We want an unpowered long leg brace (foot to thigh, with a damped ankle) that a rehab hospital keeps on the shelf and fits to one stroke patient after another. Custom braces take weeks, and those are the weeks when people should be standing up. The hospital owns the braces and repairs them in its own workshop with hand tools. Left leg first, 150 a year. Parts and assembly should come to about €1,800.

It has to suit knee centres from 435 to 500 mm above the floor, to within 10 mm, thighs up to 125 mm wide, calves to 95 and ankles to 75, and take up at least 80 mm of thigh girth. Length and girth are set by hand, and a new patient should be ready in ten minutes. Wearers weigh up to 75 kg and walk indoors without a shoe. Keep it under 3 kg. The linings round the calf and thigh and under the foot must come off for washing.

The knee must lock straight, hold 100 Nm and stay locked when nobody touches it, then bend at least 100 degrees for sitting. The ankle needs 15 degrees each way. It should slow the toes as they drop, adjustable from 3 to 15 Nm at 100 degrees a second. A little help lifting them again is welcome, a strong kick isn't. The therapist must also be able to limit the ankle in either direction, right down to holding it upright, and those limits have to take 50 Nm wherever they're set. Small tools are fine for the ankle. Once the knee is strong enough, we'd like to carry on with the lower half alone.

---

**What the leg does to the brace**

Three loads size the structure: 100 Nm trying to bend the locked knee, 50 Nm on an ankle limit, and the wearer sinking into the thigh cuff. 75 kg is 736 N; I size the length latches for 1,000 N a pair.

One rail would save weight, but two share the knee's moment and resist twist. An 18 x 5 mm bar with a 5.3 mm latch hole has a section modulus of about 263 mm³, so 50 Nm gives 190 MPa. A single rail would see 380 MPa and leave the leg free to twist away from it. The bars at ankle and thigh are 7075-T6.

The rails stand 166 mm apart at knee and thigh and 129 at the calf, so the inner shank bar is cranked by 37. The inner cuff ends 40 mm lower than the outer one, clear of the groin.

**Length without tools**

Screws through rows of holes are cheap, but slow and easily lost on a ward. Instead, bars slide in aluminium channels, and six rocker latches drop 5 mm hardened pins into holes 10 mm apart. Two slides of 40 mm, below and above the calf, move the knee from 430 to 510 mm. A third moves the cuff 50 down and 30 up. At least 60 mm of bar stays in each channel.

At 500 N a pin sees 25 MPa in shear. A shallow step before each hole gives it time to catch a falling slide. The upper calf slide also pulls right out, which leaves the short brace. The shank bars end in 30 degree ramps, which lift the pins when they go back in.

**An ankle with two different jobs**

A spring strong enough to slow the toes would throw them back, and friction doesn't follow speed. An oil damper does what is asked. It fills the outer ankle, so the adjustable limits go to the inner one and carry their 50 Nm alone.

The damper has a 10 mm bore on a 24 mm lever. Its hardest mark, 20 Nm, means 833 N and 10.6 MPa, or 53 MPa of hoop stress in the 1 mm cylinder wall. A notched needle sets the flow, with marks for 20, 8, 4 and 2 Nm. A ball valve lets oil back freely, and a light spring gives 0.5 to 1.3 Nm of toe lift. The stirrup only pushes the rod, so it leaves the damper behind when the toes rise.

On the inner side two M5 screws bear on 5 mm pins, which stand on lobes of the stirrup. Upright, a lobe's lever is 12.8 mm and the thrust 3.9 kN. At 20 degrees toes up the lever shrinks to 10.9 and the thrust grows to 4.6 kN. Over a contact line of about 3 mm on a 9 mm radius that is some 2,400 MPa, so the stirrup is stainless 420, hardened to 45 HRC. The pivot is 12 mm here: 4.6 kN on a bush 4 mm long gives 95 MPa.

The stirrup is one 4 mm sheet, bent to a U, with a tang that tapers to 174 mm ahead of the ankle. It takes the ankle's moment to the ball of the foot, so the nylon sole needn't.

**A knee that stays locked**

A lever lock with a bail behind the knee opens both sides at once, but a chair's edge can open it too. I choose a ring on each side that drops over the shank bar's tail. A ball clicks into a groove at the top and bottom of its travel; in between, the ring falls by its weight.

Each ring holds 50 Nm at 19.5 mm, or 2.6 kN. The tail's root, 5 mm thick and 11 to 12 wide, sees about 190 MPa before its notch is counted, which again asks for hardened 420. Two pressed pins 24 mm apart carry 2.1 kN each from fork to thigh bar.

**Taking up the thigh**

Straps alone would gather the cuff unevenly. A padded dish behind the thigh is drawn forward 50 mm by a 1 mm coated steel lace, which takes 100 mm off the girth in 458 degrees of a hand dial. A ratchet holds it in steps of 15 degrees, and turning the knob back 17 degrees lets go. Nothing yet guards it against a knock that would free the dish; it needs a catch.

With the cuff at its lowest the lace runs 182 mm above the knee. 100 Nm then pushes the dish back with about 550 N, or 275 N in each strand. I allow 350 N for friction and for a leg that pushes lower down. Between the drum and its stop, the lace bends no tighter than 10 mm radius.

**Making 150 a year for €1,800**

The four shells and four covers could be moulded. At a guessed €15,000 a tool, eight tools spread over three years' 450 braces add about €270 each. I sinter them from PA12 instead, which also allows ribs, lace guides and T-slots without slides in a tool. The bridge behind the thigh and the dial are sintered too. The dish has the same kind of ribs but carries the knee's load, so it is laser-melted from an aluminium alloy, AlSi10Mg.

Steel bars and stirrup are cut by laser, then milled and hardened. Aluminium joints are milled and the channels start as an extrusion. Front panels are polypropylene, cut flat and warm-formed, and most straps are webbing. Screws, pins, rivets, seals, ball plungers and strap rings are bought. There is no wiring; the lace is the only cable.

**Putting it together and keeping it going**

Each rail is built whole, from ankle to thigh shell. The dish slides into both thigh covers, the lace is laid in its guides, and the covers' screws join the rails. The calf band and rear bridge close the back. The foot comes up from below, and two pivots then pin it to the ankle joints. The calf and thigh straps follow, then liners over the holes through which their rivets were held.

For service, the foot comes off with two pivots, and the sole's screws lie under the peel-off insole. To reach levers and channels, the rivets that tie the shells together at the back are drilled out first; the pressed pins then need a small press. A worn strap means drilling out a 4 mm rivet, except at the knee and forefoot, where straps are sewn or glued on.

**Check against the brief**

- Knee height: met, 430 to 510 mm in steps of 10. On the 12 mm sole, knees at 435 to 500 need 447 to 512, so at most 5 off.
- Widths: met, 130 mm for 125 at the thigh, between the dish's padded edges, 107 for 95 at the calf and 85 for 75 at the ankle, between the pads over the rivets. None can be set, so a slim leg relies on padding; thicker liners aren't in the model yet.
- Girth: met, 100 mm for 80.
- Setting by hand: met for length and girth. Ten minutes: to be tested.
- 75 kg: the latches are sized for 1,000 N a pair; the whole brace is to be tested under load.
- Mass: a count by pieces comes to about 2.7 kg, of which the aluminium dish is 0.15. Below 3 kg; to be weighed.
- Washable linings: met, on hook tape. The knee and instep pads are sewn in.
- Knee, 100 Nm: the tail holds, as twice its 190 MPa is far below hardened 420's yield of over 1,000. The inner bar's crank, which is also twisted, and the fork's cheeks have to be worked out. To be tested for the dish, whose free edge I estimate at 46 MPa, and for pressure above and below the kneecap, about 160 kPa, or more if the back of the calf takes a share of the load; skin that can't bear it needs a larger pad. Sintered PA12 would break at about 48 MPa, and a dish that breaks can drop a standing wearer, so it is aluminium: twice this load makes 92 MPa, and the alloy yields at about 200. The lace and its anchors are to be tested with it, once the lace's breaking load is fixed.
- Staying locked: met, a ball pressed with at least 4 N holds each ring, which weighs 0.2 N. Bend: met, 120 degrees for 100.
- Ankle travel: met, 20 degrees up and 18 down for 15 each way.
- Damping: to be tested. It is marked 2 to 20 Nm, and each needle is to be set on a bench. Toe lift: 0.5 to 1.3 Nm from the spring, less the seals' friction, which must be measured; if little is left, the spring must be stronger.
- Ankle limits: adjustable past upright. At 50 Nm the lobes stay below the roughly 2,700 MPa at which I expect dents; to be tested. The sole may give about 3 degrees: the tang must be stiffer, unless the buyer accepts that.
- Lower half alone: met. Nothing stops the knee section from going back in the wrong way round, though it shows at once; one bar and its channel need a key against it.
- Hand-tool repair: missed for the damper, which must be evacuated to refill it, and for the latches and joints, whose pressed pins need a press. I supply these as spare units, the damper filled and the latches and joints already pinned to their channels and bars, which the hospital can exchange with hex keys, screwdriver, drill and riveting hammer; their price has to be worked out.
- €1,800: not costed. Sintering without tools, flat-cut parts and bought hardware serve it; the aluminium dish costs more than a sintered one.

The sole is 250 mm long in one size, and it lifts the foot 12 mm, so the other foot needs a shoe with a sole at least as thick. The brief says no shoe, so this stays open: a thinner sole, or the buyer's answer, also on longer feet.

design.py (build123d, millimetres) builds the pieces and their assembly, and ends with product, the parts list, where each made piece names the folder of its shop programs. Its other words: bodies: what moves as one, the first standing still; joins: how the copies of a body hold; joints: a tree, each at 0 in the pose drawn; after: joints that move first; holds_by: the pair that keeps a setting, or hand, or load; stops: copies that meet at the end of a range; couples: gears, screws, belts and cables; followers: pushed along until they touch; springs: their two ends; cables: drawn only; order: each copy with the way it comes from, and how far; show: about six seconds of the product at work; stands: false if it is held, hung or bolted down; comes_out: pulls right out; slings: cloth or cord fast to two bodies; bends: pressed aside as the other moves; carries: the load of its use; yearly: how many are made in a year; spec: the ratings, loads, sizes and flows of such a product; drives: what moves each axis; tolerances: datums, sizes and fits that matter, by piece. Part 1 of 4:

FILE: design.py
"""Adjustable long leg brace (knee-ankle-foot orthosis), left leg. Toes toward -x, outer side toward -y."""
import math
from functools import cache
from itertools import pairwise
from math import acos, asin, atan2, cos, degrees, dist, radians, sin, sqrt, tan, tau

from build123d import *


# Axes and rails
OUTER, INNER = -1, 1
SIDES = (OUTER, INNER)
ANKLE_Z, KNEE_Z = 80, 430
KNEE_SET = 7  # the knee axis lies behind the rail's middle
KNEE_Y = {OUTER: -70, INNER: 96}
SHANK_Y = {OUTER: -70, INNER: 59}
TOES_UP, TOES_DOWN, KNEE_BEND = 20, 18, 120
BAR_W, BAR_T = 18, 5
HOLE_D, HOLE_PITCH = 5.3, 10
ENTRY, ENTRY_W, ENTRY_DEPTH = (0.5, 2.5), 6, 1.2  # a step before each hole, so that a falling slide is caught at the next one
RAMP_ANGLE, RAMP_DEPTH = 30, 4  # of the bars' ends in the calf channel
SHANK_TRAVEL, OVERRUN = 40, 1  # travel at each end of the calf channel, and how far a slide's stop lies past its last hole
THIGH_DOWN, THIGH_UP = 50, 30
DROP = {OUTER: 0, INNER: 40}  # the inner thigh rail ends lower, clear of the groin

# Pivots
PIVOT_D, PIVOT_GRIP, PIVOT_HEAD_D, PIVOT_HEAD_H = 8, 11, 15, 2
STOP_PIVOT_D, STOP_PIVOT_HEAD_D = 12, 18  # the inner ankle's bears the stops' thrust, 3.9 kN at 50 N m
PIVOT_L = PIVOT_GRIP + 0.1  # the screw seats on the barrel, so it can't draw the cheeks together
BUSH_WALL, PRESS = 1, 0.02  # holes for pressed pins are reamed this much under
BUSH_D, STOP_BUSH_D = PIVOT_D + 2 * BUSH_WALL, STOP_PIVOT_D + 2 * BUSH_WALL

# Foot
OUTSOLE_T, PLATE_TOP, INSOLE_T, CUP_WALL, CUP_TOP = 2, 8, 4, 2.5, 56
HEEL_X, HEEL_R = 4, 47
FORE_Y, FORE_HALF, FORE_X = -8, 48, -126
SOLE = [(HEEL_X + HEEL_R, -HEEL_R, HEEL_R - 0.1), (HEEL_X + HEEL_R, HEEL_R, HEEL_R - 0.1), (-58, HEEL_R, 80), (-80, FORE_Y + FORE_HALF, 40),
        (-197, FORE_Y + FORE_HALF, 28), (-199, -20, 45), (-170, FORE_Y - FORE_HALF, 40), (-82, FORE_Y - FORE_HALF, 30), (-54, -HEEL_R, 30)]
CUP_FRONT = {OUTER: -48, INNER: -39}
STIRRUP_Y, STIRRUP_T, STIRRUP_BEND, STIRRUP_REAR = 53, 4, 6, 6
STIRRUP_FRONT = {OUTER: -22, INNER: -40}  # the inner arm flares, since the stops' torque comes down it alone
TANG_X, TANG_HEEL_W, TANG_ROOT, TANG_TIP = (-174, 28), 18, (-14, 19), (-6, 3)  # the tang tapers like a leaf spring to the toes; y of its edges at root and tip
TANG_WINDOWS = [[(-1, 8, 4), (-1, 35, 4), (-24, 35, 5), (-19, 8, 5)], [(-1, -35, 4), (-1, -8, 4), (-14, -8, 4), (-15, -35, 4)]]
ARM_WINDOW = [(0, 22, 4), (1.5, 56, 3), (-5.5, 56, 3), (-8, 40, 30), (-17, 22, 4)]
STIRRUP_SCREWS = [(22, 0), (-7, 0), (-140, -1), (-168, -1)]  # where the tang is bent least
SOLE_RIB = 2.5
SOLE_POCKETS = [((FORE_X, -24), 3, (23.5, 27)), ((FORE_X, 13), 3, (23.5, 17)), ((-180, -22), 1, (26, 26)), ((-180, 22), 1, (26, 32)),
                ((-55, -28), 3, (19, 32)), ((-65, 29), 2, (20, 30)), ((23, -27), 1, (28, 30)), ((23, 27), 1, (28, 30))]  # middle, number in the row, size
FORE_W, FORE_LEG, FORE_TOP_W, FORE_R, FORE_Z, FORE_TUCK = 72, 22, 46, 30, 12, 15
FORE_RIVET_Y = 16
INSTEP_X, INSTEP_Z, INSTEP_LEAN, INSTEP_ARCH, INSTEP_PAD_W = {OUTER: -34, INNER: -25}, 47, 8, (0, 21, 24), 32
INSTEP_RIVET_PITCH, INSTEP_TAB_END_W = 28, 19
HEEL_STRAP_Z, HEEL_RIVET_ANGLE = 44, 66
FLAT_HEAD, RIVET_SUNK, RIVET_PAD = (7.5, 1), 1.1, (16, 2)  # next to the foot the rivets have flat heads, sunk and padded

# Oil damper of the outer ankle. s runs up the cylinder from the foot of its lever.
DAMPER_TILT, DAMPER_LEVER = 33, 24
RING_R, RING_HOLLOW_D, BODY_IN, BODY_OUT, BODY_EDGE, BAR_SUNK = 21, 27, 10.5, 16.5, 4, 2
BODY_END_S, BODY_BORE, MOUTH_D, NEEDLE_WAY_D = 63, 13, 16.5, 4.2
FILL_AT, FILL_SEAT = (17.2, 52.5), (6.4, 0.8)  # lever and s of the fill screw; the seat of its O-ring
NOSE_R, CAP_S, CAP_D, CAP_FLOOR, CAP_H = 5, -3.5, 9, 3, 6
GLAND_S, CYLINDER_S, CHAMBER_S, SEAT_S, HEAD_S = 11, 21, 47, 49, 61
GLAND_THREAD, GLAND_THREAD_L, GLAND_PITCH, OIL_GROOVE = 16, 3.5, 1, (2, 0.8)
OIL_BORE, ROD_D, PORT_D, PORT_S, NEEDLE_D = 10, 5, 1.5, 50.3, 4
PISTON_S, PISTON_END_S, SPIGOT_END_S, VALVE_S, VALVE_PIN_S = 23, 27.5, 32, 26.5, 30.2
CAP_RING_S, GLAND_SEAL_S, ROD_SEAL_S, PISTON_SEAL_S, NEEDLE_SEAL_S, FOAM_S = 1.1, 18.5, 15.5, 25.25, 53.4, 48.8
HEAD_SPIGOT, SEAL_LEAD = (9, 1.2), 30  # the head's O-ring is squeezed on its face; the others enter their bores by cones of this angle
NEEDLE_FREE, NEEDLE_THREAD, NEEDLE_PITCH, NEEDLE_THREAD_S, NEEDLE_THREAD_L = 0.6, 6, 0.75, 56.3, 3.5  # the room above its shoulder, and its fine thread
METER_BORE, METER_PLAY, NOTCH_DEPTH, NOTCH_SLOPE = 2, 0.01, 0.23, 14  # the needle's ground pin; its 90 degree notch, as set, where it leaves the bore
NEEDLE_SPRING = {"wire": 0.4, "outer": 3.5, "active_coils": 2.5, "free_length": 4.8, "fitted_length": 3.1}
TICK_R, TICK_ANGLES = 6.3, range(-135, 136, 90)  # 20, 8, 4 and 2 N m at 100 degrees a second
POINTER_NOSE, POINTER_TAIL, POINTER_W, POINTER_HUB, POINTER_BORE, POINTER_T, SCALE_PIN_R = 5.5, 9, 3.4, 7.5, 4.03, 3.5, 8.5
SPANNER_R, NECK_D, FOAM_D, FOAM_T = 5.4, 7, 12.2, 6
DAMPER_SPRING = {"wire": 1.1, "outer": 9.6, "active_coils": 6.25, "free_length": 25.5, "fitted_length": CHAMBER_S - PISTON_END_S}
ANKLE_SCREWS, BAR_FOOT = {OUTER: (25, 41, 57), INNER: (33, 46)}, {OUTER: 25, INNER: 26}  # above the ankle axis, as is the centre of each bar's round end
ANKLE_PINS, ANKLE_PIN_D, ANKLE_PIN_L = (23, 56), 4, 10  # pressed through the inner bar, they carry the stops' torque

# Two-channel stop joint of the inner ankle
STOP_LEVER, STOP_TILT, STOP_TOP, STOP_BODY_W, STOP_BODY_FOOT = 12.2, 5, 38.5, 4.4, -13  # a channel's distance from the axis, its lean and its top; the body's side and foot
STOP_NECK_W, STOP_NECK_TOP = 15, 62  # the body runs on up the bar, to spread its pins
STOP_PIN_D, STOP_PIN_L, STOP_BORE, STOP_THREAD, STOP_SLOT_TOP = 5, 14, 5.1, 31, 16
STOP_SCREW_L, STOP_PITCH, STOP_PAST = 20, 0.8, 10  # each screw can hold the ankle so many degrees past upright
LOBE_AT, LOBE_R, LOBE_END, LOBE_CORNER, LOBE_HUB_R = (13, 2), 9, 27, 2, 11.5  # the pins' flat ends bear on these along a line, and so square to their channels
INSIDE_R = 3.1  # of corners that a 6 mm cutter finishes

# Slides and their rocker latches
CHANNEL_W, CHANNEL_T, SLIDE_PLAY, AXLE_PAD = 24, 9, 0.4, (28, 14)  # the extrusion keeps its full width only round the axles
LEVER_W, LEVER_L, LEVER_TOP, LEVER_UNDER, LEVER_EDGE = 35, 54, 14.5, 11, 2
LEVER_EAR, LEVER_EAR_END, LEVER_BOSS, LEVER_TILT = 9, -3.5, (12, 12), 13.3
LIP_W, LIP_L, LIP_H, NOTCH_Z, NOTCH = 24, 3, 1.2, -20, (5, 1.5, 0.8)
GUARD_Z, GUARD_T, GUARD_H = (4, 30), 2.5, 5.5
PIN_R, PIN_D, PIN_L, PIN_TIP, AXLE_D, AXLE_L = 21, 5, 12, -1, 4, 8
SPRING_R, SPRING_SEAT_D, SPRING_FLOOR, SPRING_ROOF = 14, 10.5, 3.9, 13.2
LATCH_SPRING = {"wire": 1, "outer": 10, "active_coils": 2.5, "free_length": 12, "fitted_length": SPRING_ROOF - SPRING_FLOOR}
STOP_HEAD_R, STOP_SLOT_W = 2.85, 6.2

# Calf
CALF_Z, CALF_L = 151, 202
CALF_LATCHES = [(192, 1), (277, -1)]  # height of the axle; the way that the thumb pad points
PEG_Z, PEG_D = 234.5, 6
ANKLE_STOP_Z, ANKLE_BAR_TOP, SHANK_BAR_END = 240, 251, 248.5  # 60 of each bar stays in the channel; their ramps overlap
SHANK_SLOT, SHANK_SLOT_W = (305, 347), 10  # lightens the steel where no latch pin passes
LEG_FRONT, LEG_REAR, SHELL_OUT, SHELL_WALL, SHELL_CORNER, SHELL_EDGE, COVER_T = -25, 28, 11, 2.5, 6, 4, 2.5
CALF_MID = (SHANK_Y[OUTER] + SHANK_Y[INNER]) / 2
CALF_BACK, CALF_CROWN, CALF_CORNER = 83, 100, 38
CALF_SIDE = [(LEG_FRONT, CALF_Z, 9), (LEG_REAR, CALF_Z, 9), (LEG_REAR, 250, 70), (56, 290, 25), (100, 294), (100, 366), (58, 363, 60), (LEG_FRONT, 341, 8)]
COVER_BOSS_X, CALF_POCKET, CUFF_POCKET = 19.5, 1.6, 1.2  # the covers are thinned from behind between their rows of screws
CALF_SCREWS = [(x * COVER_BOSS_X, z) for z in (159, PEG_Z, 309) for x in (-1, 1)]
CALF_RIBS = (160, 228, 241, 315, 338)
BAND_Z, BAND_W, BAND_T, BAND_CORNER = 330, 32, COVER_T, 40
BAND_SCREWS = [(x * COVER_BOSS_X, z) for z in (321, 335) for x in (-1, 1)]
BAND_RIVETS = [(10, BAND_Z - 8), (10, BAND_Z + 8)]  # degrees from the middle of the back
CALF_STRAP_Z, SHIN_CENTRE, SHIN_R, SHIN_ENDS, SHIN_SLOT, SHIN_H = 324, (60, -10), 100, (24, -28), 4, 50
CALF_LINER_BACK = 75
CALF_LINER_SIDE = [(-22, 256, 12), (14, 234, 10), (17, 292), (90, 292), (90, 354), (-22, 354, 8)]

# Knee. Heights from its axis.
HEAD_R, TONGUE_R, TONGUE_SLOT, BAR_SLOT, FORK_TOP, FORK_SEAT = 12, 10, 5.4, 5.2, 70, 34
TAIL_X, TAIL_TOP, TAIL_ROOT, TAIL_POCKET_TOP = 2, 21.5, 3, 29
LOCK_Z, LOCK_H, LOCK_TRAVEL, LOCK_SIZE, LOCK_PLAY = 10.5, 16, 11.5, (26, 15), 0.12
PLUNGER_Z, DETENT_W, DETENT_LAND, DETENT_DEPTH, DETENT_D = 24.3, 1.6, 1, 0.8, 10
FORK_PIN_D, LOCK_PIN_L, FORK_PIN_L, FORK_SCREW_Z = 4, 14, 10, 52
FORK_PINS = (LOCK_Z + LOCK_H + LOCK_TRAVEL + FORK_PIN_D / 2, 64)  # they carry the knee's moment into both cheeks, and the lower one stops the ring
CRANK_Z, CRANK_R = (-64, -20), 12
KNEE_BAND_Z, KNEE_STRAP_Z, KNEE_BAND_W = {"upper": 49, "lower": -52}, {"upper": 55, "lower": -55}, 36
KNEE_LOOP_Z = FORK_PINS[0] + FORK_PIN_D / 2  # the upper band is cut away below this at the rail, so that the lock ring can rise
PAD_X, PAD_Y, PAD_Z, PAD_T, PAD_RISE, PAD_R = -14.5, (-42, 38), (-68, 60), 4, 15, (38, 54)
FLAP_Y, FLAP_T, FLAP_SIDE = -58.5, 2, [(-12, -70), (29, -70, 5), (29, -32, 10), (19, -19, 5), (0, -19, 6), (0, 28, 3), (-12, 28)]

# Thigh cuff. Heights are those of the outer side, and y runs from its middle.
THIGH_Z, THIGH_L, THIGH_LATCH_Z, THIGH_STOP_Z, THIGH_BAR_TOP = 598, 152, 679, 695, 699
THIGH_END_PLAY = 0.5  # of the channel between the two end walls of its sintered shell
CUFF_MID, CUFF_RAIL = (KNEE_Y[INNER] + KNEE_Y[OUTER]) / 2, (KNEE_Y[INNER] - KNEE_Y[OUTER]) / 2
CUFF_Y = CUFF_RAIL + SHELL_OUT
CUFF_CREASE, CUFF_ANGLE, CUFF_CORNER, CUFF_BACK, CUFF_GAP = 52, 16, 25, ((600, 95), (740, 116)), 32
CUFF_SEAM = (0.8, 0.7)
CUFF_SIDE = {OUTER: [(LEG_FRONT, 595, 6), (63, 595, 4.5), (63, 603, 3), (125, 603, 5), (125, 736, 5), (50, 757, 80), (LEG_FRONT, 757, 14)],
             INNER: [(LEG_FRONT, 555, 8), (LEG_REAR + 3, 555, 10), (46, 580, 10), (84, 603, 10), (125, 603, 5), (125, 711, 5), (40, 716, 80), (LEG_FRONT, 717, 14)]}
CUFF_SCREWS = [(x * COVER_BOSS_X, z) for z in (606, 743) for x in (-1, 1)] + [(-COVER_BOSS_X, 647)]
CUFF_REAR_SCREWS = {OUTER: [(COVER_BOSS_X, 647), (56, 609), (50, 740)], INNER: [(COVER_BOSS_X, 677), (56, 609), (56, 704)]}
SHELL_SCREW = (41, 602)  # its head lies just under the grip loop
CUFF_HOLE_D = 3.6  # ISO 273 coarse for the M3 screws between sintered shell and cover
CUFF_RIBS = (606, 647, 714, 743)
CUFF_POCKETS = {OUTER: [((-22, 86), (698, 734)), ((-22, 40), (612, 629)), ((-22, 12), (652, 682))],
                INNER: [((-22, 24), (572, 599)), ((-22, 40), (612, 629)), ((-22, 12), (643, 682))]}
COVER_REAR = [(70, 500), (70, 627), (88, 629), (90, 647), (90, 800)]
BRIDGE_T, BRIDGE_SEAM, BRIDGE_Z, BRIDGE_TOP, BRIDGE_HIGH, BRIDGE_SLOPE = 2, 19, 603, 729, 735, 14
BRIDGE_RIVETS = [(42, 648), (42, 698)]
CORNER_RIVETS, CORNER_RIVET_ANGLE = (610, 622), 55
ARCH_Z, ARCH_HALF = 622, (62, 76)  # the back's lower edge clears the calf when the knee is bent
GIRTH_TRAVEL, GIRTH_Z, GIRTH_T, GIRTH_BACK, GIRTH_R, GIRTH_ANGLE = 50, (628, 700), 2, 87, 82, 54
KEY_X, KEY_Z, KEY_PLAY, KEY_RIB_X, LACE_RIB_X, LACE_RIB_T = (36, 85), (636, 689), 0.4, 96, 99, 3
RIB_FLANGE_H, RIB_FLANGE_HALF = 5, (40, 14)  # of the flange on each lace rib's rear edge; half its length at the rib and at its top
RIB_FOOT_T, RIB_FOOT_W, RIB_FOOT_ANGLE = 1.5, 18, 21  # the middle of the dish is thickened under the lace ribs
RIB_POCKET = [(90, 26, 2), (87, 48, 5), (79, 57, 3), (69, 61, 2.5)]  # thins both wings of each rib
RIB_WEB, RIB_RIM = 1.2, 3  # what stays under a pocket, and between it and the middle of the dish's wall
KEY_W, KEY_T, KEY_NECK, KEY_ARM_W = 9, 1.6, 4, 6  # the keys are T-shaped, and the lips of their tracks lap them by 2.1 a side
TRACK_H, TRACK_WALL, TRACK_FLOOR_X, TRACK_LIP_X, BUTTRESS_Y = 1.5, 1.6, 46, 87, 69
ANCHOR_Z, GUSSET_X, GUSSET_T = (655, 681), 72, 3
LACE_D, LACE_WAY, GUIDE_X, GUIDE_R, LACE_STOP = 1, 2, 30.5, 10, (5, 5)  # the lace turns nowhere tighter than the guide
FRONT_X, LINER_BACK, LINER_T, PANEL_T = 15, 26, 4, 1.5
COVER_Y = CUFF_RAIL - CHANNEL_T / 2 - COVER_T
PANEL_ANGLES, PANEL_SLOTS, PANEL_Z = (46, 59), (36, -20), (590, 735)
THIGH_STRAP_Z, STRAP_SLOPE = (730, 628), 9
GRIP_AT, GRIP_DROOP, GRIP_W, GRIP_PAD_W, GRIP_FRONT, GRIP_BOSS = (47, 0, 620), 15, 28, 34, -127, {OUTER: 7.2, INNER: 5.5}
GRIP_FOLD = 195  # its free end is laid back as far as this angle on its outer bend

# Dial. z runs out along its axis.
DIAL_AT, DIAL_ANGLE, DIAL_BOSS, DIAL_SEAT = (71, -CUFF_Y, 670), 22, 18, 3
DIAL_BASE_D, KNOB_D, KNOB_FACE_D, KNOB_H, DIAL_RING_D, DIAL_CAP_D = 76, 70, 52, 21, 48, 24
REEL_FLOOR, REEL_D, RATCHET_Z, RATCHET_R, RATCHET_TEETH, POST_D, POST_TOP = 3, 49, (8.8, 17.5), (21.3, 22.5), 24, 12, 19.3
DRUM_D, SPOOL_D, SPOOL_FLANGE, WELL_D = 24, 37.6, 1.2, 38.4  # both flanges run too near the well's wall for a slack lace to pass
PAWL_X, PAWL_T, PAWL_ROOT, PAWL_TIP, PAWL_RAKE, PAWL_ARM = 17.2, 1.5, -9.5, 14.2, 10, (-12.5, -4, 6)  # strained 1% when let go
TOOTH_ANGLES = (39.9, 41.8)  # of a tooth's root and tip: its face lies at PAWL_RAKE to the pawl, which it draws in but lets go under load
DRIVE_PEG, DRIVE_PEG_D, DOG_R, KNOB_HUB_Z = (10.5, -8.5), 4.5, (9.4, 12.4), 15
RELEASE, RELEASE_CAM = 17, (-5, 6)  # the knob's free turn draws each pawl 2.5 in, where 1.3 clears the teeth; a cam's ends, along its pawl
REEL_SCREWS, LACE_EXIT_X = (24.5, 3), -15
DIAL_DISC = (22, 0.5)

# Straps
STRAP_END_R = 4
STRAP_T, STRAP_W, WIRE_D, RING_SPAN, TAB_REACH, TAB_TAIL, RIVET_D, RIVET_HOLE, TAB_X = 1.5, 25, 3, 10, 14, 8, 4, 4.2, 30
LAYER, FOLD = STRAP_T + 0.1, STRAP_T + 0.4  # from one layer to the next: sewn, and on hook and loop tape
LOOP_R = WIRE_D / 2 + 0.1 + STRAP_T / 2
WIRE_H = STRAP_T / 2 + LOOP_R
TAB_T = STRAP_T + LAYER
WASHER_T, DOLLY_D = 0.8, 9

UP = (Align.CENTER, Align.CENTER, Align.MIN)
X, Y, Z = Vector(1, 0, 0), Vector(0, 1, 0), Vector(0, 0, 1)


# ---------------------------------------------------------------- sketching helpers
def polar(radius, angle, centre=(0, 0)):
    return centre[0] + radius * cos(radians(angle)), centre[1] + radius * sin(radians(angle))


def belt(wheels, shift=0.0, closed=False):
    """Straights and arcs round wheels (x, y, r), moved to the right by shift. r > 0 turns left, r < 0 right, 0 is a corner or an end."""
    wheels = [*wheels, wheels[0]] if closed else wheels
    ways = [atan2(b[1] - a[1], b[0] - a[0]) - asin((b[2] - a[2]) / dist(a[:2], b[:2])) for a, b in pairwise(wheels)]
    rim = lambda w, way: (w[0] + (w[2] + shift) * sin(way), w[1] - (w[2] + shift) * cos(way))
    edges = []
    for k, (a, b) in enumerate(pairwise(wheels)):
        edges.append(Edge.make_line(rim(a, ways[k]), rim(b, ways[k])))
        if b[2] and (closed or k + 1 < len(ways)):
            turn = (ways[(k + 1) % len(ways)] - ways[k]) % tau - tau * (b[2] < 0)
            edges.append(Edge.make_three_point_arc(*(rim(b, ways[k] + turn * f) for f in (0, 0.5, 1))))
    return edges


def filled(edges):
    face = Face(Wire(edges))
    return face if face.normal_at().Z > 0 else -face


def round_wheels(wheels, shift=0.0):
    return filled(belt(wheels, shift, closed=True))


def corner_wheel(before, point, after):
    """The wheel that rounds the corner (x, y, radius)."""
    if len(point) < 3:
        return *point, 0
    a, b = ((Vector(*p[:2]) - Vector(*point[:2])).normalized() for p in (before, after))
    centre = Vector(*point[:2]) + (a + b).normalized() * point[2] / sin(acos(a.dot(b)) / 2)
    return centre.X, centre.Y, point[2] * (1 if b.cross(a).Z > 0 else -1)


def outline(points, shift=0.0):
    """A face through corners (x, y) or (x, y, radius), counter-clockwise."""
    return round_wheels([corner_wheel(points[k - 1], p, points[(k + 1) % len(points)]) for k, p in enumerate(points)], shift)


def open_path(points):
    return [(*points[0], 0), *(corner_wheel(*points[k - 1:k + 2]) for k in range(1, len(points) - 1)), (*points[-1], 0)]


def band(path, thickness):
    """The edge view of a strip whose middle follows the path."""
    right, left = belt(path, thickness / 2), belt(path, -thickness / 2)
    return filled([*right, *left, Edge.make_line(right[0] @ 0, left[0] @ 0), Edge.make_line(right[-1] @ 1, left[-1] @ 1)])


def arc_path(centre, radius, start, end, straight=6):
    """An arc with a short straight at each end."""
    tip = sqrt(radius**2 + straight**2)
    return [(*polar(tip, start, centre), 0), (*centre, radius if end > start else -radius), (*polar(tip, end, centre), 0)]


def block(x, y, z, mode=Mode.ADD):
    with Locations((sum(x) / 2, sum(y) / 2, sum(z) / 2)):
        Box(abs(x[1] - x[0]), abs(y[1] - y[0]), abs(z[1] - z[0]), mode=mode)


def boss(at, along, d, length, mode=Mode.ADD):
    with Locations(Plane(at, z_dir=along)):
        Cylinder(d / 2, length, align=UP, mode=mode)


def hole(at, along, d, depth):
    boss(at, along, d, depth, Mode.SUBTRACT)


def countersink(at, along, screw, depth):
    """For an ISO 10642 head, with its clearance hole."""
    hole(at, along, screw * 1.1 + 0.1, depth)
    with Locations(Plane(at, z_dir=along)):
        Cone(1.12 * screw, 0, 1.12 * screw, align=UP, mode=Mode.SUBTRACT)


def slotted_hole(start, end, along, width, depth):
    start, end = Vector(start), Vector(end)
    with BuildSketch(Plane((start + end) / 2, x_dir=end - start, z_dir=along)) as slot:
        SlotCenterToCenter((end - start).length, width)
    extrude(slot.sketch, amount=depth, dir=along, mode=Mode.SUBTRACT)


def across(face, start, end, mode=Mode.ADD):
    """Extrudes a side view (x, z) from y = start to y = end."""
    return extrude(Plane.XZ.offset(-min(start, end)) * face, amount=abs(end - start), dir=Y, mode=mode)


def turned(profile, mode=Mode.ADD):
    """Revolves (diameter, z) points about Z."""
    revolve(Plane.XZ * outline([(d / 2, z) for d, z in profile]), Axis.Z, mode=mode)


def groove(at, width, outer, inner):
    """The points of a groove in a profile that rises along z."""
    return [(outer, at - width / 2), (inner, at - width / 2), (inner, at + width / 2), (outer, at + width / 2)]


def frame(at, z, x=None):
    return Plane(at, x_dir=x, z_dir=z).location


# ---------------------------------------------------------------- foot
def make_outsole():
    with BuildPart() as sole:
        extrude(outline(SOLE), amount=OUTSOLE_T)
    return sole.part


def make_insole():
    with BuildPart() as insole:
        extrude(outline(SOLE, -CUP_WALL - 0.4), amount=INSOLE_T)
    return insole.part


def cup_relief(front):
    """What is open above the heel cup's rim, seen from the side."""
    return outline([(-210, PLATE_TOP + 3), (-86, PLATE_TOP + 3, 60), (front - 3, 20, 16), (front, CUP_TOP, 8), (33, CUP_TOP, 8), (44, 30, 5), (60, 30), (60, 80), (-210, 80)])


FLAT_Y = STIRRUP_Y - STIRRUP_T / 2 - STIRRUP_BEND  # where the stirrup's bends begin


def tang_outline(shift=0.0):
    """With the roots of the two arms."""
    heel = [(STIRRUP_REAR, -FLAT_Y, 1), (STIRRUP_REAR, -TANG_HEEL_W / 2, 8), (TANG_X[1], -TANG_HEEL_W / 2, 8)]
    toe = [(STIRRUP_FRONT[INNER], FLAT_Y, 1), (STIRRUP_FRONT[INNER], TANG_ROOT[1], 22), (TANG_X[0], TANG_TIP[1], 4), (TANG_X[0], TANG_TIP[0], 4),
           (STIRRUP_FRONT[OUTER], TANG_ROOT[0], 12), (STIRRUP_FRONT[OUTER], -FLAT_Y, 1)]
    return Pos(0, 0, OUTSOLE_T) * outline(heel + [(x, -y, r) for x, y, r in heel[::-1]] + toe, shift)


def make_foot_shell():
    with BuildPart() as shell:
        extrude(Pos(0, 0, PLATE_TOP) * (outline(SOLE) - outline(SOLE, -CUP_WALL)), amount=CUP_TOP, dir=Z)
        for side in SIDES:
            across(cup_relief(CUP_FRONT[side]), 0, side * 70, Mode.SUBTRACT)
        extrude(Pos(0, 0, OUTSOLE_T) * outline(SOLE), amount=PLATE_TOP + 3 - OUTSOLE_T)
        extrude(Pos(0, 0, PLATE_TOP) * outline(SOLE, -CUP_WALL), amount=3, mode=Mode.SUBTRACT)
        extrude(tang_outline(0.5), amount=STIRRUP_T, dir=Z, mode=Mode.SUBTRACT)
        for side in SIDES:
            recess = (STIRRUP_FRONT[side] - 0.5, STIRRUP_REAR + 0.5)
            block(recess, (side * (FLAT_Y - 2), side * STIRRUP_Y), (0, OUTSOLE_T + STIRRUP_T), Mode.SUBTRACT)
            block(recess, (side * FLAT_Y, side * STIRRUP_Y), (0, OUTSOLE_T + STIRRUP_T + 0.6), Mode.SUBTRACT)
            edge = FORE_Y + side * FORE_HALF
            block((FORE_X - FORE_W / 2 - 1, FORE_X + FORE_W / 2 + 1), (edge - side * (FORE_TUCK + 1), edge + side), (0, OUTSOLE_T + LAYER), Mode.SUBTRACT)
        with BuildSketch(Plane.XY.offset(OUTSOLE_T)):  # pockets between ribs
            for middle, columns, size in SOLE_POCKETS:
                with Locations(middle):
                    with GridLocations(size[0] + SOLE_RIB, size[1] + SOLE_RIB, columns, 1):
                        RectangleRounded(*size, 3)
            add(outline(SOLE, -CUP_WALL - 1), mode=Mode.INTERSECT)
            add(Pos(0, 0, -OUTSOLE_T) * tang_outline(SOLE_RIB), mode=Mode.SUBTRACT)
        extrude(amount=STIRRUP_T, mode=Mode.SUBTRACT)
        for x, y in STIRRUP_SCREWS:
            countersink((x, y, PLATE_TOP), -Z, 3, 4)
        for at, outward in (*CUP_TAB_RIVETS, *CUP_STRAP_RIVETS):
            hole(at + outward, -outward, RIVET_HOLE, 5)
            hole(at - (CUP_WALL - RIVET_SUNK) * outward, -outward, FLAT_HEAD[0] + 0.3, 2)
    return shell.part


def heel_point(radius, angle):
    return polar(radius, angle, (HEEL_X, 0))


INSTEP_UP = Vector(-sin(radians(INSTEP_LEAN)), 0, cos(radians(INSTEP_LEAN)))
INSTEP_RIVETS = {side: (Vector(INSTEP_X[side], side * HEEL_R, INSTEP_Z), side * Y) for side in SIDES}  # place on the cup's outside, and the way out
HEEL_RIVETS = {side: (Vector(*heel_point(HEEL_R, side * HEEL_RIVET_ANGLE), HEEL_STRAP_Z), Vector(*polar(1, side * HEEL_RIVET_ANGLE), 0)) for side in SIDES}
CUP_TAB_RIVETS = [HEEL_RIVETS[OUTER], INSTEP_RIVETS[OUTER], (INSTEP_RIVETS[OUTER][0] - INSTEP_RIVET_PITCH * INSTEP_UP, -Y)]
CUP_STRAP_RIVETS = [INSTEP_RIVETS[INNER], HEEL_RIVETS[INNER]]


def make_rivet_pad():
    with BuildPart() as pad:
        Cylinder(RIVET_PAD[0] / 2, RIVET_PAD[1], align=UP)
    return pad.part


def damper_point(lever, s, base=0):
    """(x, z) of a point lever away from the ankle axis and s along the cylinder."""
    return polar(s, DAMPER_TILT + 90, polar(lever, DAMPER_TILT, (0, base)))


def stop_point(way, along, beside=0):
    """(x, z) from the ankle axis, along the front (-1) or rear (1) stop channel."""
    x, z = polar(along, 90 - STOP_TILT, polar(STOP_LEVER + beside, -STOP_TILT))
    return way * x, z


def lobe_height(turn):
    """Where along its channel a stop pin's end stands, as the stirrup's lobe turns up under it."""
    return LOBE_AT[0] * sin(radians(turn + STOP_TILT)) + LOBE_AT[1] * cos(radians(turn + STOP_TILT)) + LOBE_R


ARM_FOOT = OUTSOLE_T + STIRRUP_T + STIRRUP_BEND + 2
STIRRUP_PATH = open_path([(-STIRRUP_Y, 105), (-STIRRUP_Y, OUTSOLE_T + STIRRUP_T / 2, STIRRUP_BEND + STIRRUP_T / 2),
                          (STIRRUP_Y, OUTSOLE_T + STIRRUP_T / 2, STIRRUP_BEND + STIRRUP_T / 2), (STIRRUP_Y, 105)])


def lobe_wheels(way):
    """From the neck up over one lobe to the hub."""
    lobe, valley = Vector(*LOBE_AT), (LOBE_HUB_R + INSIDE_R + 0.01, LOBE_R + INSIDE_R + 0.01)
    aside = degrees(acos((valley[0] ** 2 + lobe.length**2 - valley[1] ** 2) / (2 * valley[0] * lobe.length)))
    wheels = [(*polar(LOBE_R - LOBE_CORNER + 0.002, 90 - LOBE_END, LOBE_AT), LOBE_CORNER), (*LOBE_AT, LOBE_R),
              (*polar(valley[0], degrees(atan2(lobe.Y, lobe.X)) + aside), -INSIDE_R)]
    return [(way * x, ANKLE_Z + z, r) for x, z, r in wheels]


def stirrup_arm(side):
    if side == OUTER:  # its horn pushes the damper's rod
        head = [(38, 42, -25), (18, ANKLE_Z - 8, 10), (*damper_point(DAMPER_LEVER, CAP_S - NOSE_R, ANKLE_Z), NOSE_R),
                (*damper_point(15, -1, ANKLE_Z), -4), (0, ANKLE_Z, 10.5), (-130, 68, -119)]
    else:  # its lobes lift the stop pins
        head = [(48, 52, -40), *lobe_wheels(1), (0, ANKLE_Z, LOBE_HUB_R), *lobe_wheels(-1)[::-1], (-52, 56, -40), (STIRRUP_FRONT[side] + 2, ARM_FOOT + 1, 2)]
    return round_wheels([(STIRRUP_REAR, ARM_FOOT, 0), *head, (STIRRUP_FRONT[side], ARM_FOOT, 0)])


ARM_BORE = {OUTER: BUSH_D, INNER: STOP_BUSH_D}


def make_stirrup():
    with BuildPart() as stirrup:
        extrude(Plane.YZ.offset(STIRRUP_REAR) * band(STIRRUP_PATH, STIRRUP_T), amount=STIRRUP_REAR - STIRRUP_FRONT[INNER], dir=-X)
        split(bisect_by=Plane.XY.offset(ARM_FOOT), keep=Keep.BOTTOM)
        block((STIRRUP_FRONT[INNER], STIRRUP_FRONT[OUTER]), (-60, 0), (0, ARM_FOOT), Mode.SUBTRACT)
        extrude(tang_outline(), amount=STIRRUP_T, dir=Z)
        for side in SIDES:
            across(stirrup_arm(side), side * STIRRUP_Y - STIRRUP_T / 2, side * STIRRUP_Y + STIRRUP_T / 2)
            hole((0, 0, ANKLE_Z), side * Y, ARM_BORE[side], 60)
        for window in TANG_WINDOWS:
            extrude(outline(window), amount=10, dir=Z, mode=Mode.SUBTRACT)
        across(outline(ARM_WINDOW), 0, 60, Mode.SUBTRACT)
        for x, y in STIRRUP_SCREWS:
            hole((x, y, 0), Z, 3, 10)  # M3
    return stirrup.part


FORE_SIDE = FORE_HALF + LAYER - STRAP_T / 2
FORE_WHEEL = (FORE_SIDE - FORE_R, FORE_Z)
FORE_PATH = [(FORE_HALF - FORE_TUCK, OUTSOLE_T + STRAP_T / 2, 0), (FORE_SIDE - 1.5 * STRAP_T, OUTSOLE_T + 2 * STRAP_T, 1.5 * STRAP_T), (*FORE_WHEEL, FORE_R),
             (1, FORE_Z + FORE_R, 0)]
FORE_TOP, FORE_TAB_R = FORE_Z + FORE_R + STRAP_T / 2, FORE_R + STRAP_T
FORE_TAB_PATH = [(*polar(FORE_TAB_R + 0.2, 50, FORE_WHEEL), 0), (*FORE_WHEEL, FORE_TAB_R), (TAB_REACH + RING_SPAN - FORE_RIVET_Y, FORE_TOP + WIRE_H, -LOOP_R),
                 (*FORE_WHEEL, -FORE_TAB_R - FOLD), (*polar(FORE_TAB_R + FOLD + 0.2, 58, FORE_WHEEL), 0)]


def make_forefoot_strap():
    """One half: two legs that tuck under the foot plate and meet in a saddle."""
    with BuildPart() as strap:
        extrude(band(FORE_PATH, STRAP_T), amount=FORE_W / 2, both=True)
        with BuildSketch(Plane((*polar(FORE_R, 42, FORE_WHEEL), 0), x_dir=(*polar(1, -55), 0), z_dir=(*polar(1, 35), 0))):
            with Locations((30, 0)):
                RectangleRounded(60, FORE_W - 2 * FORE_LEG, 8)
        extrude(amount=40, both=True, mode=Mode.SUBTRACT)
        for way in SIDES:
            across(outline([(0, way * FORE_TOP_W / 2), (36, way * FORE_W / 2), (36, way * FORE_W), (0, way * FORE_W)]), 20, 50, Mode.SUBTRACT)
        hole((FORE_RIVET_Y, FORE_TOP + 1, 0), -Y, RIVET_HOLE, 4)
    return strap.part


def plain_strip(path, thickness, width, corner=0):
    with BuildPart() as strip:
        extrude(band(path, thickness), amount=width / 2, both=True)
        if corner:
            fillet([e for e in strip.edges().filter_by(GeomType.LINE) if abs(e.length - thickness) < 1e-4], corner)
    return strip.part


def make_forefoot_tab():
    """From the inner half's saddle through the ring on the outer one, and back on itself."""
    return plain_strip(FORE_TAB_PATH, STRAP_T, STRAP_W, 3)


FOOT_STRAP_R = HEEL_R + STRAP_T / 2
INSTEP_RIVET = Rot(0, INSTEP_LEAN, 0) * Pos(INSTEP_X[INNER] - INSTEP_X[OUTER], 0, 0)
INSTEP_PATH = [(FOOT_STRAP_R, -TAB_TAIL - 1, 0), (FOOT_STRAP_R - 12, 4, 12), INSTEP_ARCH, (-HEEL_R - WIRE_H, TAB_REACH + RING_SPAN, -LOOP_R),
               (*INSTEP_ARCH[:2], -INSTEP_ARCH[2] - FOLD),
               (*polar(INSTEP_ARCH[2] + FOLD + 0.2, 60, INSTEP_ARCH), 0)]
INSTEP_PAD_PATH = [(HEEL_R - 8, 13, 0), (*INSTEP_ARCH[:2], INSTEP_ARCH[2] - (STRAP_T + LINER_T) / 2), (10 - HEEL_R, 27, 0)]
HEEL_RING = polar(TAB_REACH + RING_SPAN, 90 - HEEL_RIVET_ANGLE, heel_point(HEEL_R + WIRE_H, -HEEL_RIVET_ANGLE))
HEEL_PATH = [(*heel_point(FOOT_STRAP_R + 0.1, HEEL_RIVET_ANGLE + 11), 0), (HEEL_X, 0, -FOOT_STRAP_R), (*HEEL_RING, LOOP_R), (HEEL_X, 0, FOOT_STRAP_R + FOLD),
             (*heel_point(FOOT_STRAP_R + FOLD + 0.2, 35), 0)]


def instep_strip(path, thickness, width):
    """It crosses the foot at a slant. z = 0 at the ring."""
    run = INSTEP_RIVET.position.X / (2 * HEEL_R)
    with BuildPart() as strip:
        extrude(band(path, thickness), amount=40, both=True)
        across(outline([(x, (x + HEEL_R) * run + h * width / 2) for x, h in ((-60, -1), (60, -1), (60, 1), (-60, 1))]), -20, 60, Mode.INTERSECT)
    return strip.part


def make_instep_strap():
    with BuildPart() as strap:
        add(instep_strip(INSTEP_PATH, STRAP_T, STRAP_W))
        hole((HEEL_R - 1, INSTEP_RIVET.position.Z, INSTEP_RIVET.position.X), X, RIVET_HOLE, 4)
    return strap.part


def make_instep_pad():
    return instep_strip(INSTEP_PAD_PATH, LINER_T, INSTEP_PAD_W)


def make_heel_strap():
    with BuildPart() as strap:
        add(plain_strip(HEEL_PATH, STRAP_T, STRAP_W))
        hole((*heel_point(HEEL_R - 1, HEEL_RIVET_ANGLE), 0), (*polar(1, HEEL_RIVET_ANGLE), 0), RIVET_HOLE, 4)
    return strap.part


TAB_PATH = [(-TAB_TAIL, STRAP_T / 2, 0), (TAB_REACH, WIRE_H, LOOP_R), (6, STRAP_T / 2 + LAYER + 3, -3), (-TAB_TAIL, STRAP_T / 2 + LAYER, 0)]


def make_sewn_tab():
    """Webbing folded round one bar of a strap ring."""
    return plain_strip(TAB_PATH, STRAP_T, STRAP_W, 4)


def make_ring_tab():
    with BuildPart() as tab:
        add(make_sewn_tab())
        hole((0, -1, 0), Y, RIVET_HOLE, 6)
    return tab.part


INSTEP_TAB_PATH = [(x - INSTEP_RIVET_PITCH * (r == 0), y, r) for x, y, r in TAB_PATH]


def make_instep_tab():
    """A long ring tab, which tapers down to a second rivet near the sole."""
    half = [(INSTEP_TAB_PATH[0][0], INSTEP_TAB_END_W / 2, 4), (0, STRAP_W / 2, 30), (2 * TAB_REACH, STRAP_W / 2, 1)]
    with BuildPart() as tab:
        extrude(band(INSTEP_TAB_PATH, STRAP_T), amount=STRAP_W, both=True)
        across(outline([(x, -z, r) for x, z, r in half] + half[::-1]), -1, 10, Mode.INTERSECT)
        for x in (0, -INSTEP_RIVET_PITCH):
            hole((x, -1, 0), Y, RIVET_HOLE, 6)
    return tab.part


# ---------------------------------------------------------------- pivots and ankle joints
ANKLE_SLOT = STIRRUP_T + 0.3
PIVOT_THREAD, DRIVER_SLOT, PIVOT_STEP = 10, (1.5, 1), 0.1 - (PIVOT_GRIP + ANKLE_SLOT) / 2


def pivot_profile(journal=PIVOT_D, head=PIVOT_HEAD_D):
    """A thicker journal steps down before the cheek on the leg's side, so that all pivots take one screw."""
    step = [(PIVOT_D - 0.02, PIVOT_STEP), (journal - 0.42, PIVOT_STEP), (journal - 0.02, PIVOT_STEP + 0.2)] if journal > PIVOT_D else []
    return [(4.2, -PIVOT_L), (PIVOT_D - 0.62, -PIVOT_L), (PIVOT_D - 0.02, 0.3 - PIVOT_L), *step, (journal - 0.02, 0), (head, 0),
            (head, 1), (head - 4, PIVOT_HEAD_H), (4.2, PIVOT_HEAD_H)]


def barrel_nut(profile):
    """The head bears on z = 0, the shank carries the bush."""
    with BuildPart() as pivot:
        turned(profile)
        hole((0, 0, -PIVOT_L), Z, 5, PIVOT_THREAD)  # M5
        block((-10, 10), (-DRIVER_SLOT[0] / 2, DRIVER_SLOT[0] / 2), (PIVOT_HEAD_H - DRIVER_SLOT[1], PIVOT_HEAD_H), Mode.SUBTRACT)
    return pivot.part


def make_pivot():
    return barrel_nut(pivot_profile())


def make_stop_pivot():
    return barrel_nut(pivot_profile(STOP_PIVOT_D, STOP_PIVOT_HEAD_D))


def bush_profile(length, journal=PIVOT_D):
    seat = journal + 2 * BUSH_WALL
    return [(journal + 0.04, 0), (seat - 0.37, 0), (seat + 0.03, 0.4), (seat + 0.03, length), (journal + 0.04, length)]


def make_bush(*sizes):
    with BuildPart() as bush:
        turned(bush_profile(*sizes))
    return bush.part


def make_ankle_bush():
    return make_bush(STIRRUP_T)


def make_stop_bush():
    return make_bush(STIRRUP_T, STOP_PIVOT_D)


def make_knee_bush():
    return make_bush(BAR_T)


DAMPER = Plane((polar(DAMPER_LEVER, DAMPER_TILT)[0], 0, polar(DAMPER_LEVER, DAMPER_TILT)[1]), x_dir=Y, z_dir=(-sin(radians(DAMPER_TILT)), 0, cos(radians(DAMPER_TILT))))
STROKE = DAMPER_LEVER * sin(radians(TOES_DOWN)) + (NOSE_R - CAP_S) * (1 - cos(radians(TOES_DOWN)))
BODY_THREAD_S, BODY_TAP_DEPTH, BODY_DRILL_DEPTH = GLAND_S + GLAND_THREAD_L + 0.3, 6.2, 7.3
BODY_CORE_D, BODY_CORE_S, BODY_LEAD_D = GLAND_THREAD - GLAND_PITCH, BODY_THREAD_S + 1.5 * GLAND_PITCH, BODY_BORE + 1
FILL = Vector(damper_point(*FILL_AT)[0], -BODY_OUT, damper_point(*FILL_AT)[1])
FILL_DEPTH = BODY_OUT - 1
TICKS, TICK_DEPTH = [DAMPER.from_local_coords((*polar(TICK_R, 180 + angle), BODY_END_S)) for angle in TICK_ANGLES], 0.4
SMALL_PIN_D, SMALL_PIN_L, SMALL_PIN_HOLE, SCALE_PIN_DEPTH = 1.5, 6, 1.55, 3
SCALE_PIN_ASIDE = degrees(asin((POINTER_W + SMALL_PIN_D) / 2 / SCALE_PIN_R))  # at each end tick the pointer's tail meets a pin
SCALE_PINS = [DAMPER.from_local_coords((*polar(SCALE_PIN_R, angle), BODY_END_S)) for angle in (TICK_ANGLES[0] - SCALE_PIN_ASIDE, TICK_ANGLES[-1] + SCALE_PIN_ASIDE)]


def lead_in(mouth, bore):
    """The length of a cone that eases an O-ring into its bore."""
    return (mouth - bore) / 2 / tan(radians(SEAL_LEAD))


BODY_INSIDE = [(0, GLAND_S), (GLAND_THREAD, GLAND_S), (GLAND_THREAD, BODY_THREAD_S), (BODY_CORE_D, BODY_THREAD_S), (BODY_CORE_D, BODY_CORE_S), (BODY_LEAD_D, BODY_CORE_S),
               (BODY_BORE, BODY_CORE_S + lead_in(BODY_LEAD_D, BODY_BORE)), (BODY_BORE, HEAD_S - 0.5), (BODY_BORE - 0.2, HEAD_S - 0.5), (BODY_BORE - 0.2, HEAD_S),
               (NEEDLE_WAY_D, HEAD_S), (NEEDLE_WAY_D, BODY_END_S + 1), (0, BODY_END_S + 1)]


def damper_body_outline():
    return round_wheels([(0, 0, RING_R), (*damper_point(26.5, -3.5), -5.5), (*damper_point(29.5, 7), 5), (19, 48, -10), (4, 61, 5),
                         (*damper_point(28, BODY_END_S - 5), 5), (*damper_point(17, BODY_END_S - 5), 5), (-16.5, 52, 8.5), (-37, 27, -22)])


def make_damper_body():
    """Origin on the ankle axis, in the plane of the stirrup's arm. The gland's thread is wider than its seal, which passes it untouched."""
    seat = BAR_SUNK - BODY_OUT
    with BuildPart() as bore:
        turned(BODY_INSIDE)  # M16 x 1
    with BuildPart() as body:
        across(damper_body_outline(), -BODY_OUT, BODY_IN)
        fillet([e for f in body.faces().filter_by(Axis.Y) for e in f.edges()], BODY_EDGE)
        across(pocket_face(OUTER), -BODY_OUT, seat, Mode.SUBTRACT)
        for way in SIDES:
            hole((0, way * PIVOT_GRIP / 2, 0), way * Y, RING_HOLLOW_D, BODY_OUT)
        hole((0, -BODY_OUT, 0), Y, PIVOT_D, 30)
        for z in ANKLE_SCREWS[OUTER]:
            hole((0, seat, z), Y, 4, BODY_TAP_DEPTH)  # M4
            hole((0, seat, z), Y, 3.3, BODY_DRILL_DEPTH)
        with Locations(DAMPER.offset(GLAND_S - 50)):
            Box(ANKLE_SLOT, 120, 50, align=UP, mode=Mode.SUBTRACT)
            Cylinder(MOUTH_D / 2, 50, align=UP, mode=Mode.SUBTRACT)
        add(DAMPER * bore.part, mode=Mode.SUBTRACT)
        for d, depth in (FILL_SEAT, (4, BODY_TAP_DEPTH), (3.3, FILL_DEPTH)):  # M4; its core breaks into the top of the oil's low side, which no seal passes
            hole(FILL, Y, d, depth)
        for at in TICKS:
            hole(at, -DAMPER.z_dir, 1, TICK_DEPTH)
        for at in SCALE_PINS:
            hole(at + DAMPER.z_dir, -DAMPER.z_dir, SMALL_PIN_HOLE, SCALE_PIN_DEPTH + 1)
    return body.part


def pocket_face(side):
    r, z = BAR_W / 2 + 0.05, BAR_FOOT[side]
    return round_wheels([(-r, 80, 0), (0, z, r), (r, 80, 0)])


# The damper's pieces have s as their z. Oil goes from above the piston past the needle, down the outside of the cylinder and along the gland's groove
# in under the piston; it comes back through the ball valve in the piston. A closed-cell ring of 410 mm3 takes up the 150 that the rod displaces.
# The closed damper is evacuated and filled with ISO VG 5 oil through the fill screw's hole, with the rod out, so the ring starts unloaded; the oil is no piece here
SEAL_D, HEAD_D, MOUTH_LEAD_D = BODY_BORE - 2.4, BODY_BORE - 0.1, OIL_BORE + 0.9
CYLINDER_OUTSIDE = [(12.7, CYLINDER_S), (12.7, CYLINDER_S + 0.8), (12, CYLINDER_S + 0.8), (12, CHAMBER_S + 1.5), (NECK_D, CHAMBER_S + 1.5),
                    (NECK_D, HEAD_S - 6), (HEAD_D, HEAD_S - 6), (HEAD_D, HEAD_S - HEAD_SPIGOT[1]), (HEAD_SPIGOT[0], HEAD_S - HEAD_SPIGOT[1]), (HEAD_SPIGOT[0], HEAD_S)]
NEEDLE_CORE_D, NEEDLE_CORE_S, NEEDLE_LEAD_D = NEEDLE_THREAD - NEEDLE_PITCH, NEEDLE_THREAD_S - 1.5 * NEEDLE_PITCH, NEEDLE_D + 0.7

CYLINDER_INSIDE = [(NEEDLE_THREAD, HEAD_S), (NEEDLE_THREAD, NEEDLE_THREAD_S), (NEEDLE_CORE_D, NEEDLE_THREAD_S), (NEEDLE_CORE_D, NEEDLE_CORE_S), (NEEDLE_LEAD_D, NEEDLE_CORE_S),
                   (NEEDLE_D, NEEDLE_CORE_S - lead_in(NEEDLE_LEAD_D, NEEDLE_D)), (NEEDLE_D, SEAT_S + 0.6), (NEEDLE_D - 0.2, SEAT_S + 0.6), (NEEDLE_D - 0.2, SEAT_S),
                   (METER_BORE, SEAT_S), (METER_BORE, CHAMBER_S), (OIL_BORE - 0.2, CHAMBER_S), (OIL_BORE - 0.2, CHAMBER_S - 1), (OIL_BORE, CHAMBER_S - 1),
                   (OIL_BORE, CYLINDER_S + lead_in(MOUTH_LEAD_D, OIL_BORE)), (MOUTH_LEAD_D, CYLINDER_S)]
GLAND_OUTSIDE = [(GLAND_THREAD - 1.4, GLAND_S), (GLAND_THREAD, GLAND_S + 0.7), (GLAND_THREAD, GLAND_S + GLAND_THREAD_L), (BODY_BORE - 0.05, GLAND_S + GLAND_THREAD_L),
                 *groove(GLAND_SEAL_S, 2, BODY_BORE - 0.05, SEAL_D), (BODY_BORE - 0.05, CYLINDER_S)]
GLAND_BORE = ROD_D + 0.03
ROD_S, ROD_RELIEF = CAP_S + CAP_FLOOR, (ROD_D - 0.4, CYLINDER_S - 1)
PISTON_OUTSIDE = [(ROD_D - 0.62, ROD_S), (ROD_D - 0.02, ROD_S + 0.6), (ROD_D - 0.02, ROD_RELIEF[1]), ROD_RELIEF, (ROD_RELIEF[0], CYLINDER_S),
                  (7, CYLINDER_S), (7, PISTON_S), (OIL_BORE - 0.06, PISTON_S), *groove(PISTON_SEAL_S, 2, OIL_BORE - 0.06, OIL_BORE - 2.4),
                  (OIL_BORE - 0.06, PISTON_END_S), (6.6, PISTON_END_S), (6.6, SPIGOT_END_S)]
VALVE_D = 3.2
VALVE_APEX = VALVE_S - VALVE_D / 2 / tan(radians(59))
POINTER_S, SET_SCREW = BODY_END_S + 0.5, (2, 6)
NEEDLE_SHOULDER_S, NEEDLE_END_S, NEEDLE_STEM_D, NEEDLE_SLOT = HEAD_S - NEEDLE_FREE, POINTER_S + POINTER_T + 1, NEEDLE_WAY_D - 0.2, (1, 1)
METER_D, NEEDLE_LAND_S, NEEDLE_START_S = METER_BORE - METER_PLAY, SEAT_S + NEEDLE_SPRING["fitted_length"], NEEDLE_SHOULDER_S - NEEDLE_THREAD_L
NEEDLE_OUTSIDE = [(METER_D - 0.3, CHAMBER_S), (METER_D, CHAMBER_S + 0.3), (METER_D, NEEDLE_LAND_S), (NEEDLE_D - 0.05, NEEDLE_LAND_S),
                  *groove(NEEDLE_SEAL_S, 1.4, NEEDLE_D - 0.05, 2.45), (NEEDLE_D - 0.05, NEEDLE_START_S - 1), (NEEDLE_THREAD, NEEDLE_START_S),
                  (NEEDLE_THREAD, NEEDLE_SHOULDER_S), (NEEDLE_STEM_D, NEEDLE_SHOULDER_S), (NEEDLE_STEM_D, NEEDLE_END_S - 0.3), (NEEDLE_STEM_D - 0.6, NEEDLE_END_S)]
NOTCH_ROOT = Plane((METER_D / 2 - NOTCH_DEPTH, 0, SEAT_S), x_dir=Y, z_dir=(sin(radians(NOTCH_SLOPE)), 0, cos(radians(NOTCH_SLOPE))))
CAP_BORE, CAP_GROOVE = ROD_D + 0.2, (1.3, ROD_D + 1.6)


def solid_profile(outside):
    return [(0, outside[0][1]), *outside, (0, outside[-1][1])]


def make_damper_cylinder():
    with BuildPart() as cylinder:
        turned(CYLINDER_OUTSIDE + CYLINDER_INSIDE)  # M6 x 0.75 for the needle
        hole((0, 0, PORT_S), X, PORT_D, 10)
    return cylinder.part


def make_damper_gland():
    """Its short fine thread bears only the spring and the oil's low side: the working pressure thrusts the cylinder against the body's end wall."""
    with BuildPart() as gland:
        turned(GLAND_OUTSIDE + [(GLAND_BORE, CYLINDER_S), *groove(ROD_SEAL_S, 2, GLAND_BORE, ROD_D + 2.4)[::-1], (GLAND_BORE, GLAND_S)])  # M16 x 1
        block((-10, 10), (-OIL_GROOVE[0] / 2, OIL_GROOVE[0] / 2), (CYLINDER_S - OIL_GROOVE[1], CYLINDER_S), Mode.SUBTRACT)
        for way in SIDES:
            hole((way * SPANNER_R, 0, GLAND_S), Z, 1.5, 2.5)
    return gland.part


def make_damper_piston():
    with BuildPart() as piston:
        turned(solid_profile(PISTON_OUTSIDE))
        turned([(0, VALVE_APEX), (VALVE_D, VALVE_S), (VALVE_D, SPIGOT_END_S), (0, SPIGOT_END_S)], Mode.SUBTRACT)
        hole((0, 0, CYLINDER_S + 0.3), Z, PORT_D, 10)
        hole((0, -5, (CYLINDER_S + PISTON_S) / 2), Y, 1.2, 10)
        hole((-5, 0, VALVE_PIN_S), X, SMALL_PIN_HOLE, 10)
    return piston.part


def make_damper_needle():
    """It has no seat: the oil passes through a tapered notch in its pin, 0.18 deep at the hardest setting and 0.32 at the softest, 0.56 of lift apart.
    It goes in from inside: the shoulder of its thread stops on the body's end wall, so it can't be screwed out."""
    with BuildPart() as needle:
        turned(solid_profile(NEEDLE_OUTSIDE))  # M6 x 0.75
        extrude(NOTCH_ROOT * outline([(0, 0), (-1, -1), (1, -1)]), amount=2.5, both=True, mode=Mode.SUBTRACT)
        block((-5, 5), (-NEEDLE_SLOT[0] / 2, NEEDLE_SLOT[0] / 2), (NEEDLE_END_S - NEEDLE_SLOT[1], NEEDLE_END_S), Mode.SUBTRACT)
    return needle.part


def pointer_outline():
    half, hub = POINTER_W / 2, POINTER_HUB / 2
    root = sqrt((hub + 2) ** 2 - (half + 2) ** 2) + 0.05
    tail = [(-root, half + 2, -2), (0.5 - POINTER_TAIL, half - 0.5, 0.5), (0.5 - POINTER_TAIL, 0.5 - half, 0.5), (-root, -half - 2, -2)]
    return round_wheels([(POINTER_NOSE - 0.4, 0, 0.4), (0, 0, hub), *tail, (0, 0, hub)])


def make_damper_pointer():
    """On the test bench the needle is set to 20 N m. This is then slipped on, with its tail against the first pin, and clamped by its set screw."""
    with BuildPart() as pointer:
        extrude(pointer_outline(), amount=POINTER_T)
        Hole(POINTER_BORE / 2)
        hole((0, 0, POINTER_T / 2), -X, SET_SCREW[0], POINTER_TAIL)  # M2
    return pointer.part


def make_rod_cap():
    """An O-ring holds it on the rod. It pulls off, for one whose floor is 2.1 thicker if damping is to start at 5 degrees toes up."""
    with BuildPart() as cap:
        turned([(0, CAP_S), (CAP_D, CAP_S), (CAP_D, CAP_S + CAP_H), (CAP_BORE, CAP_S + CAP_H), *groove(CAP_RING_S, CAP_GROOVE[0], CAP_BORE, CAP_GROOVE[1])[::-1],
                (CAP_BORE, ROD_S), (0, ROD_S)])
    return cap.part


def tube(outer, inner, length):
    with BuildPart() as piece:
        Cylinder(outer / 2, length, align=UP)
        Hole(inner / 2)
    return piece.part


def foam_outline():
    return (Face(Wire.make_circle(FOAM_D / 2)) - Face(Wire.make_circle(NECK_D / 2))) & outline([(-10, 1), (10, 1), (10, 10), (-10, 10)])


def make_oil_foam():
    """Half of the ring; the oil passes between the halves."""
    with BuildPart() as foam:
        extrude(foam_outline(), amount=FOAM_T)
    return foam.part


def coil(sizes):
    return tube(sizes["outer"], sizes["outer"] - 2 * sizes["wire"], sizes["fitted_length"])


def make_damper_spring():
    return coil(DAMPER_SPRING)


def make_needle_spring():
    """With 5 to 7 N it keeps the needle's thread on the flanks that the oil's pressure loads, so the thread's play never shows in the setting."""
    return coil(NEEDLE_SPRING)


def stop_body_outline():
    half = lambda way: [(way * (STOP_NECK_W / 2 - 0.5), STOP_NECK_TOP, 5), (way * STOP_NECK_W / 2, stop_point(way, STOP_TOP, -8)[1], INSIDE_R),
                        (*stop_point(way, STOP_TOP, STOP_BODY_W), 0.4), (*stop_point(way, -5.5, STOP_BODY_W), 6)]
    return outline([*half(-1), (0, STOP_BODY_FOOT, 10), *half(1)[::-1]])


def stop_way(way):
    return Vector(way * sin(radians(STOP_TILT)), 0, cos(radians(STOP_TILT)))


def stop_place(way, along):
    x, z = stop_point(way, along)
    return Vector(x, 0, z)


def make_stop_body():
    """Origin on the ankle axis, in the plane of the stirrup's arm. The pins go in from below, greased, and the stirrup shuts them in."""
    seat = PIVOT_GRIP / 2 - BAR_SUNK
    with BuildPart() as body:
        across(stop_body_outline(), -PIVOT_GRIP / 2, PIVOT_GRIP / 2)
        across(pocket_face(INNER), seat, PIVOT_GRIP, Mode.SUBTRACT)
        block((-30, 30), (-ANKLE_SLOT / 2, ANKLE_SLOT / 2), (-20, STOP_SLOT_TOP), Mode.SUBTRACT)
        hole((0, 0, 0), Y, STOP_PIVOT_D, PIVOT_GRIP)
        hole((0, 0, 0), -Y, PIVOT_D, PIVOT_GRIP)
        for heights, d, core in ((ANKLE_SCREWS[INNER], 4, 3.3), (ANKLE_PINS, ANKLE_PIN_D - PRESS, ANKLE_PIN_D - 0.2)):  # M4, pins
            for z in heights:
                hole((0, seat, z), -Y, d, BODY_TAP_DEPTH)
                hole((0, seat, z), -Y, core, BODY_DRILL_DEPTH)
        for way in SIDES:
            hole(stop_place(way, STOP_THREAD), -stop_way(way), STOP_BORE, 50)
            hole(stop_place(way, STOP_THREAD), stop_way(way), 5, 10)  # M5
    return body.part


def latch_holes(axle_z, way, steps):
    """The weight keeps the pin on the side of its hole that is away from the axle; the play on the other side lets it swing out."""
    return [axle_z - way * (PIN_R - (HOLE_D - PIN_D) / 2 + 0.03) + HOLE_PITCH * k for k in steps]
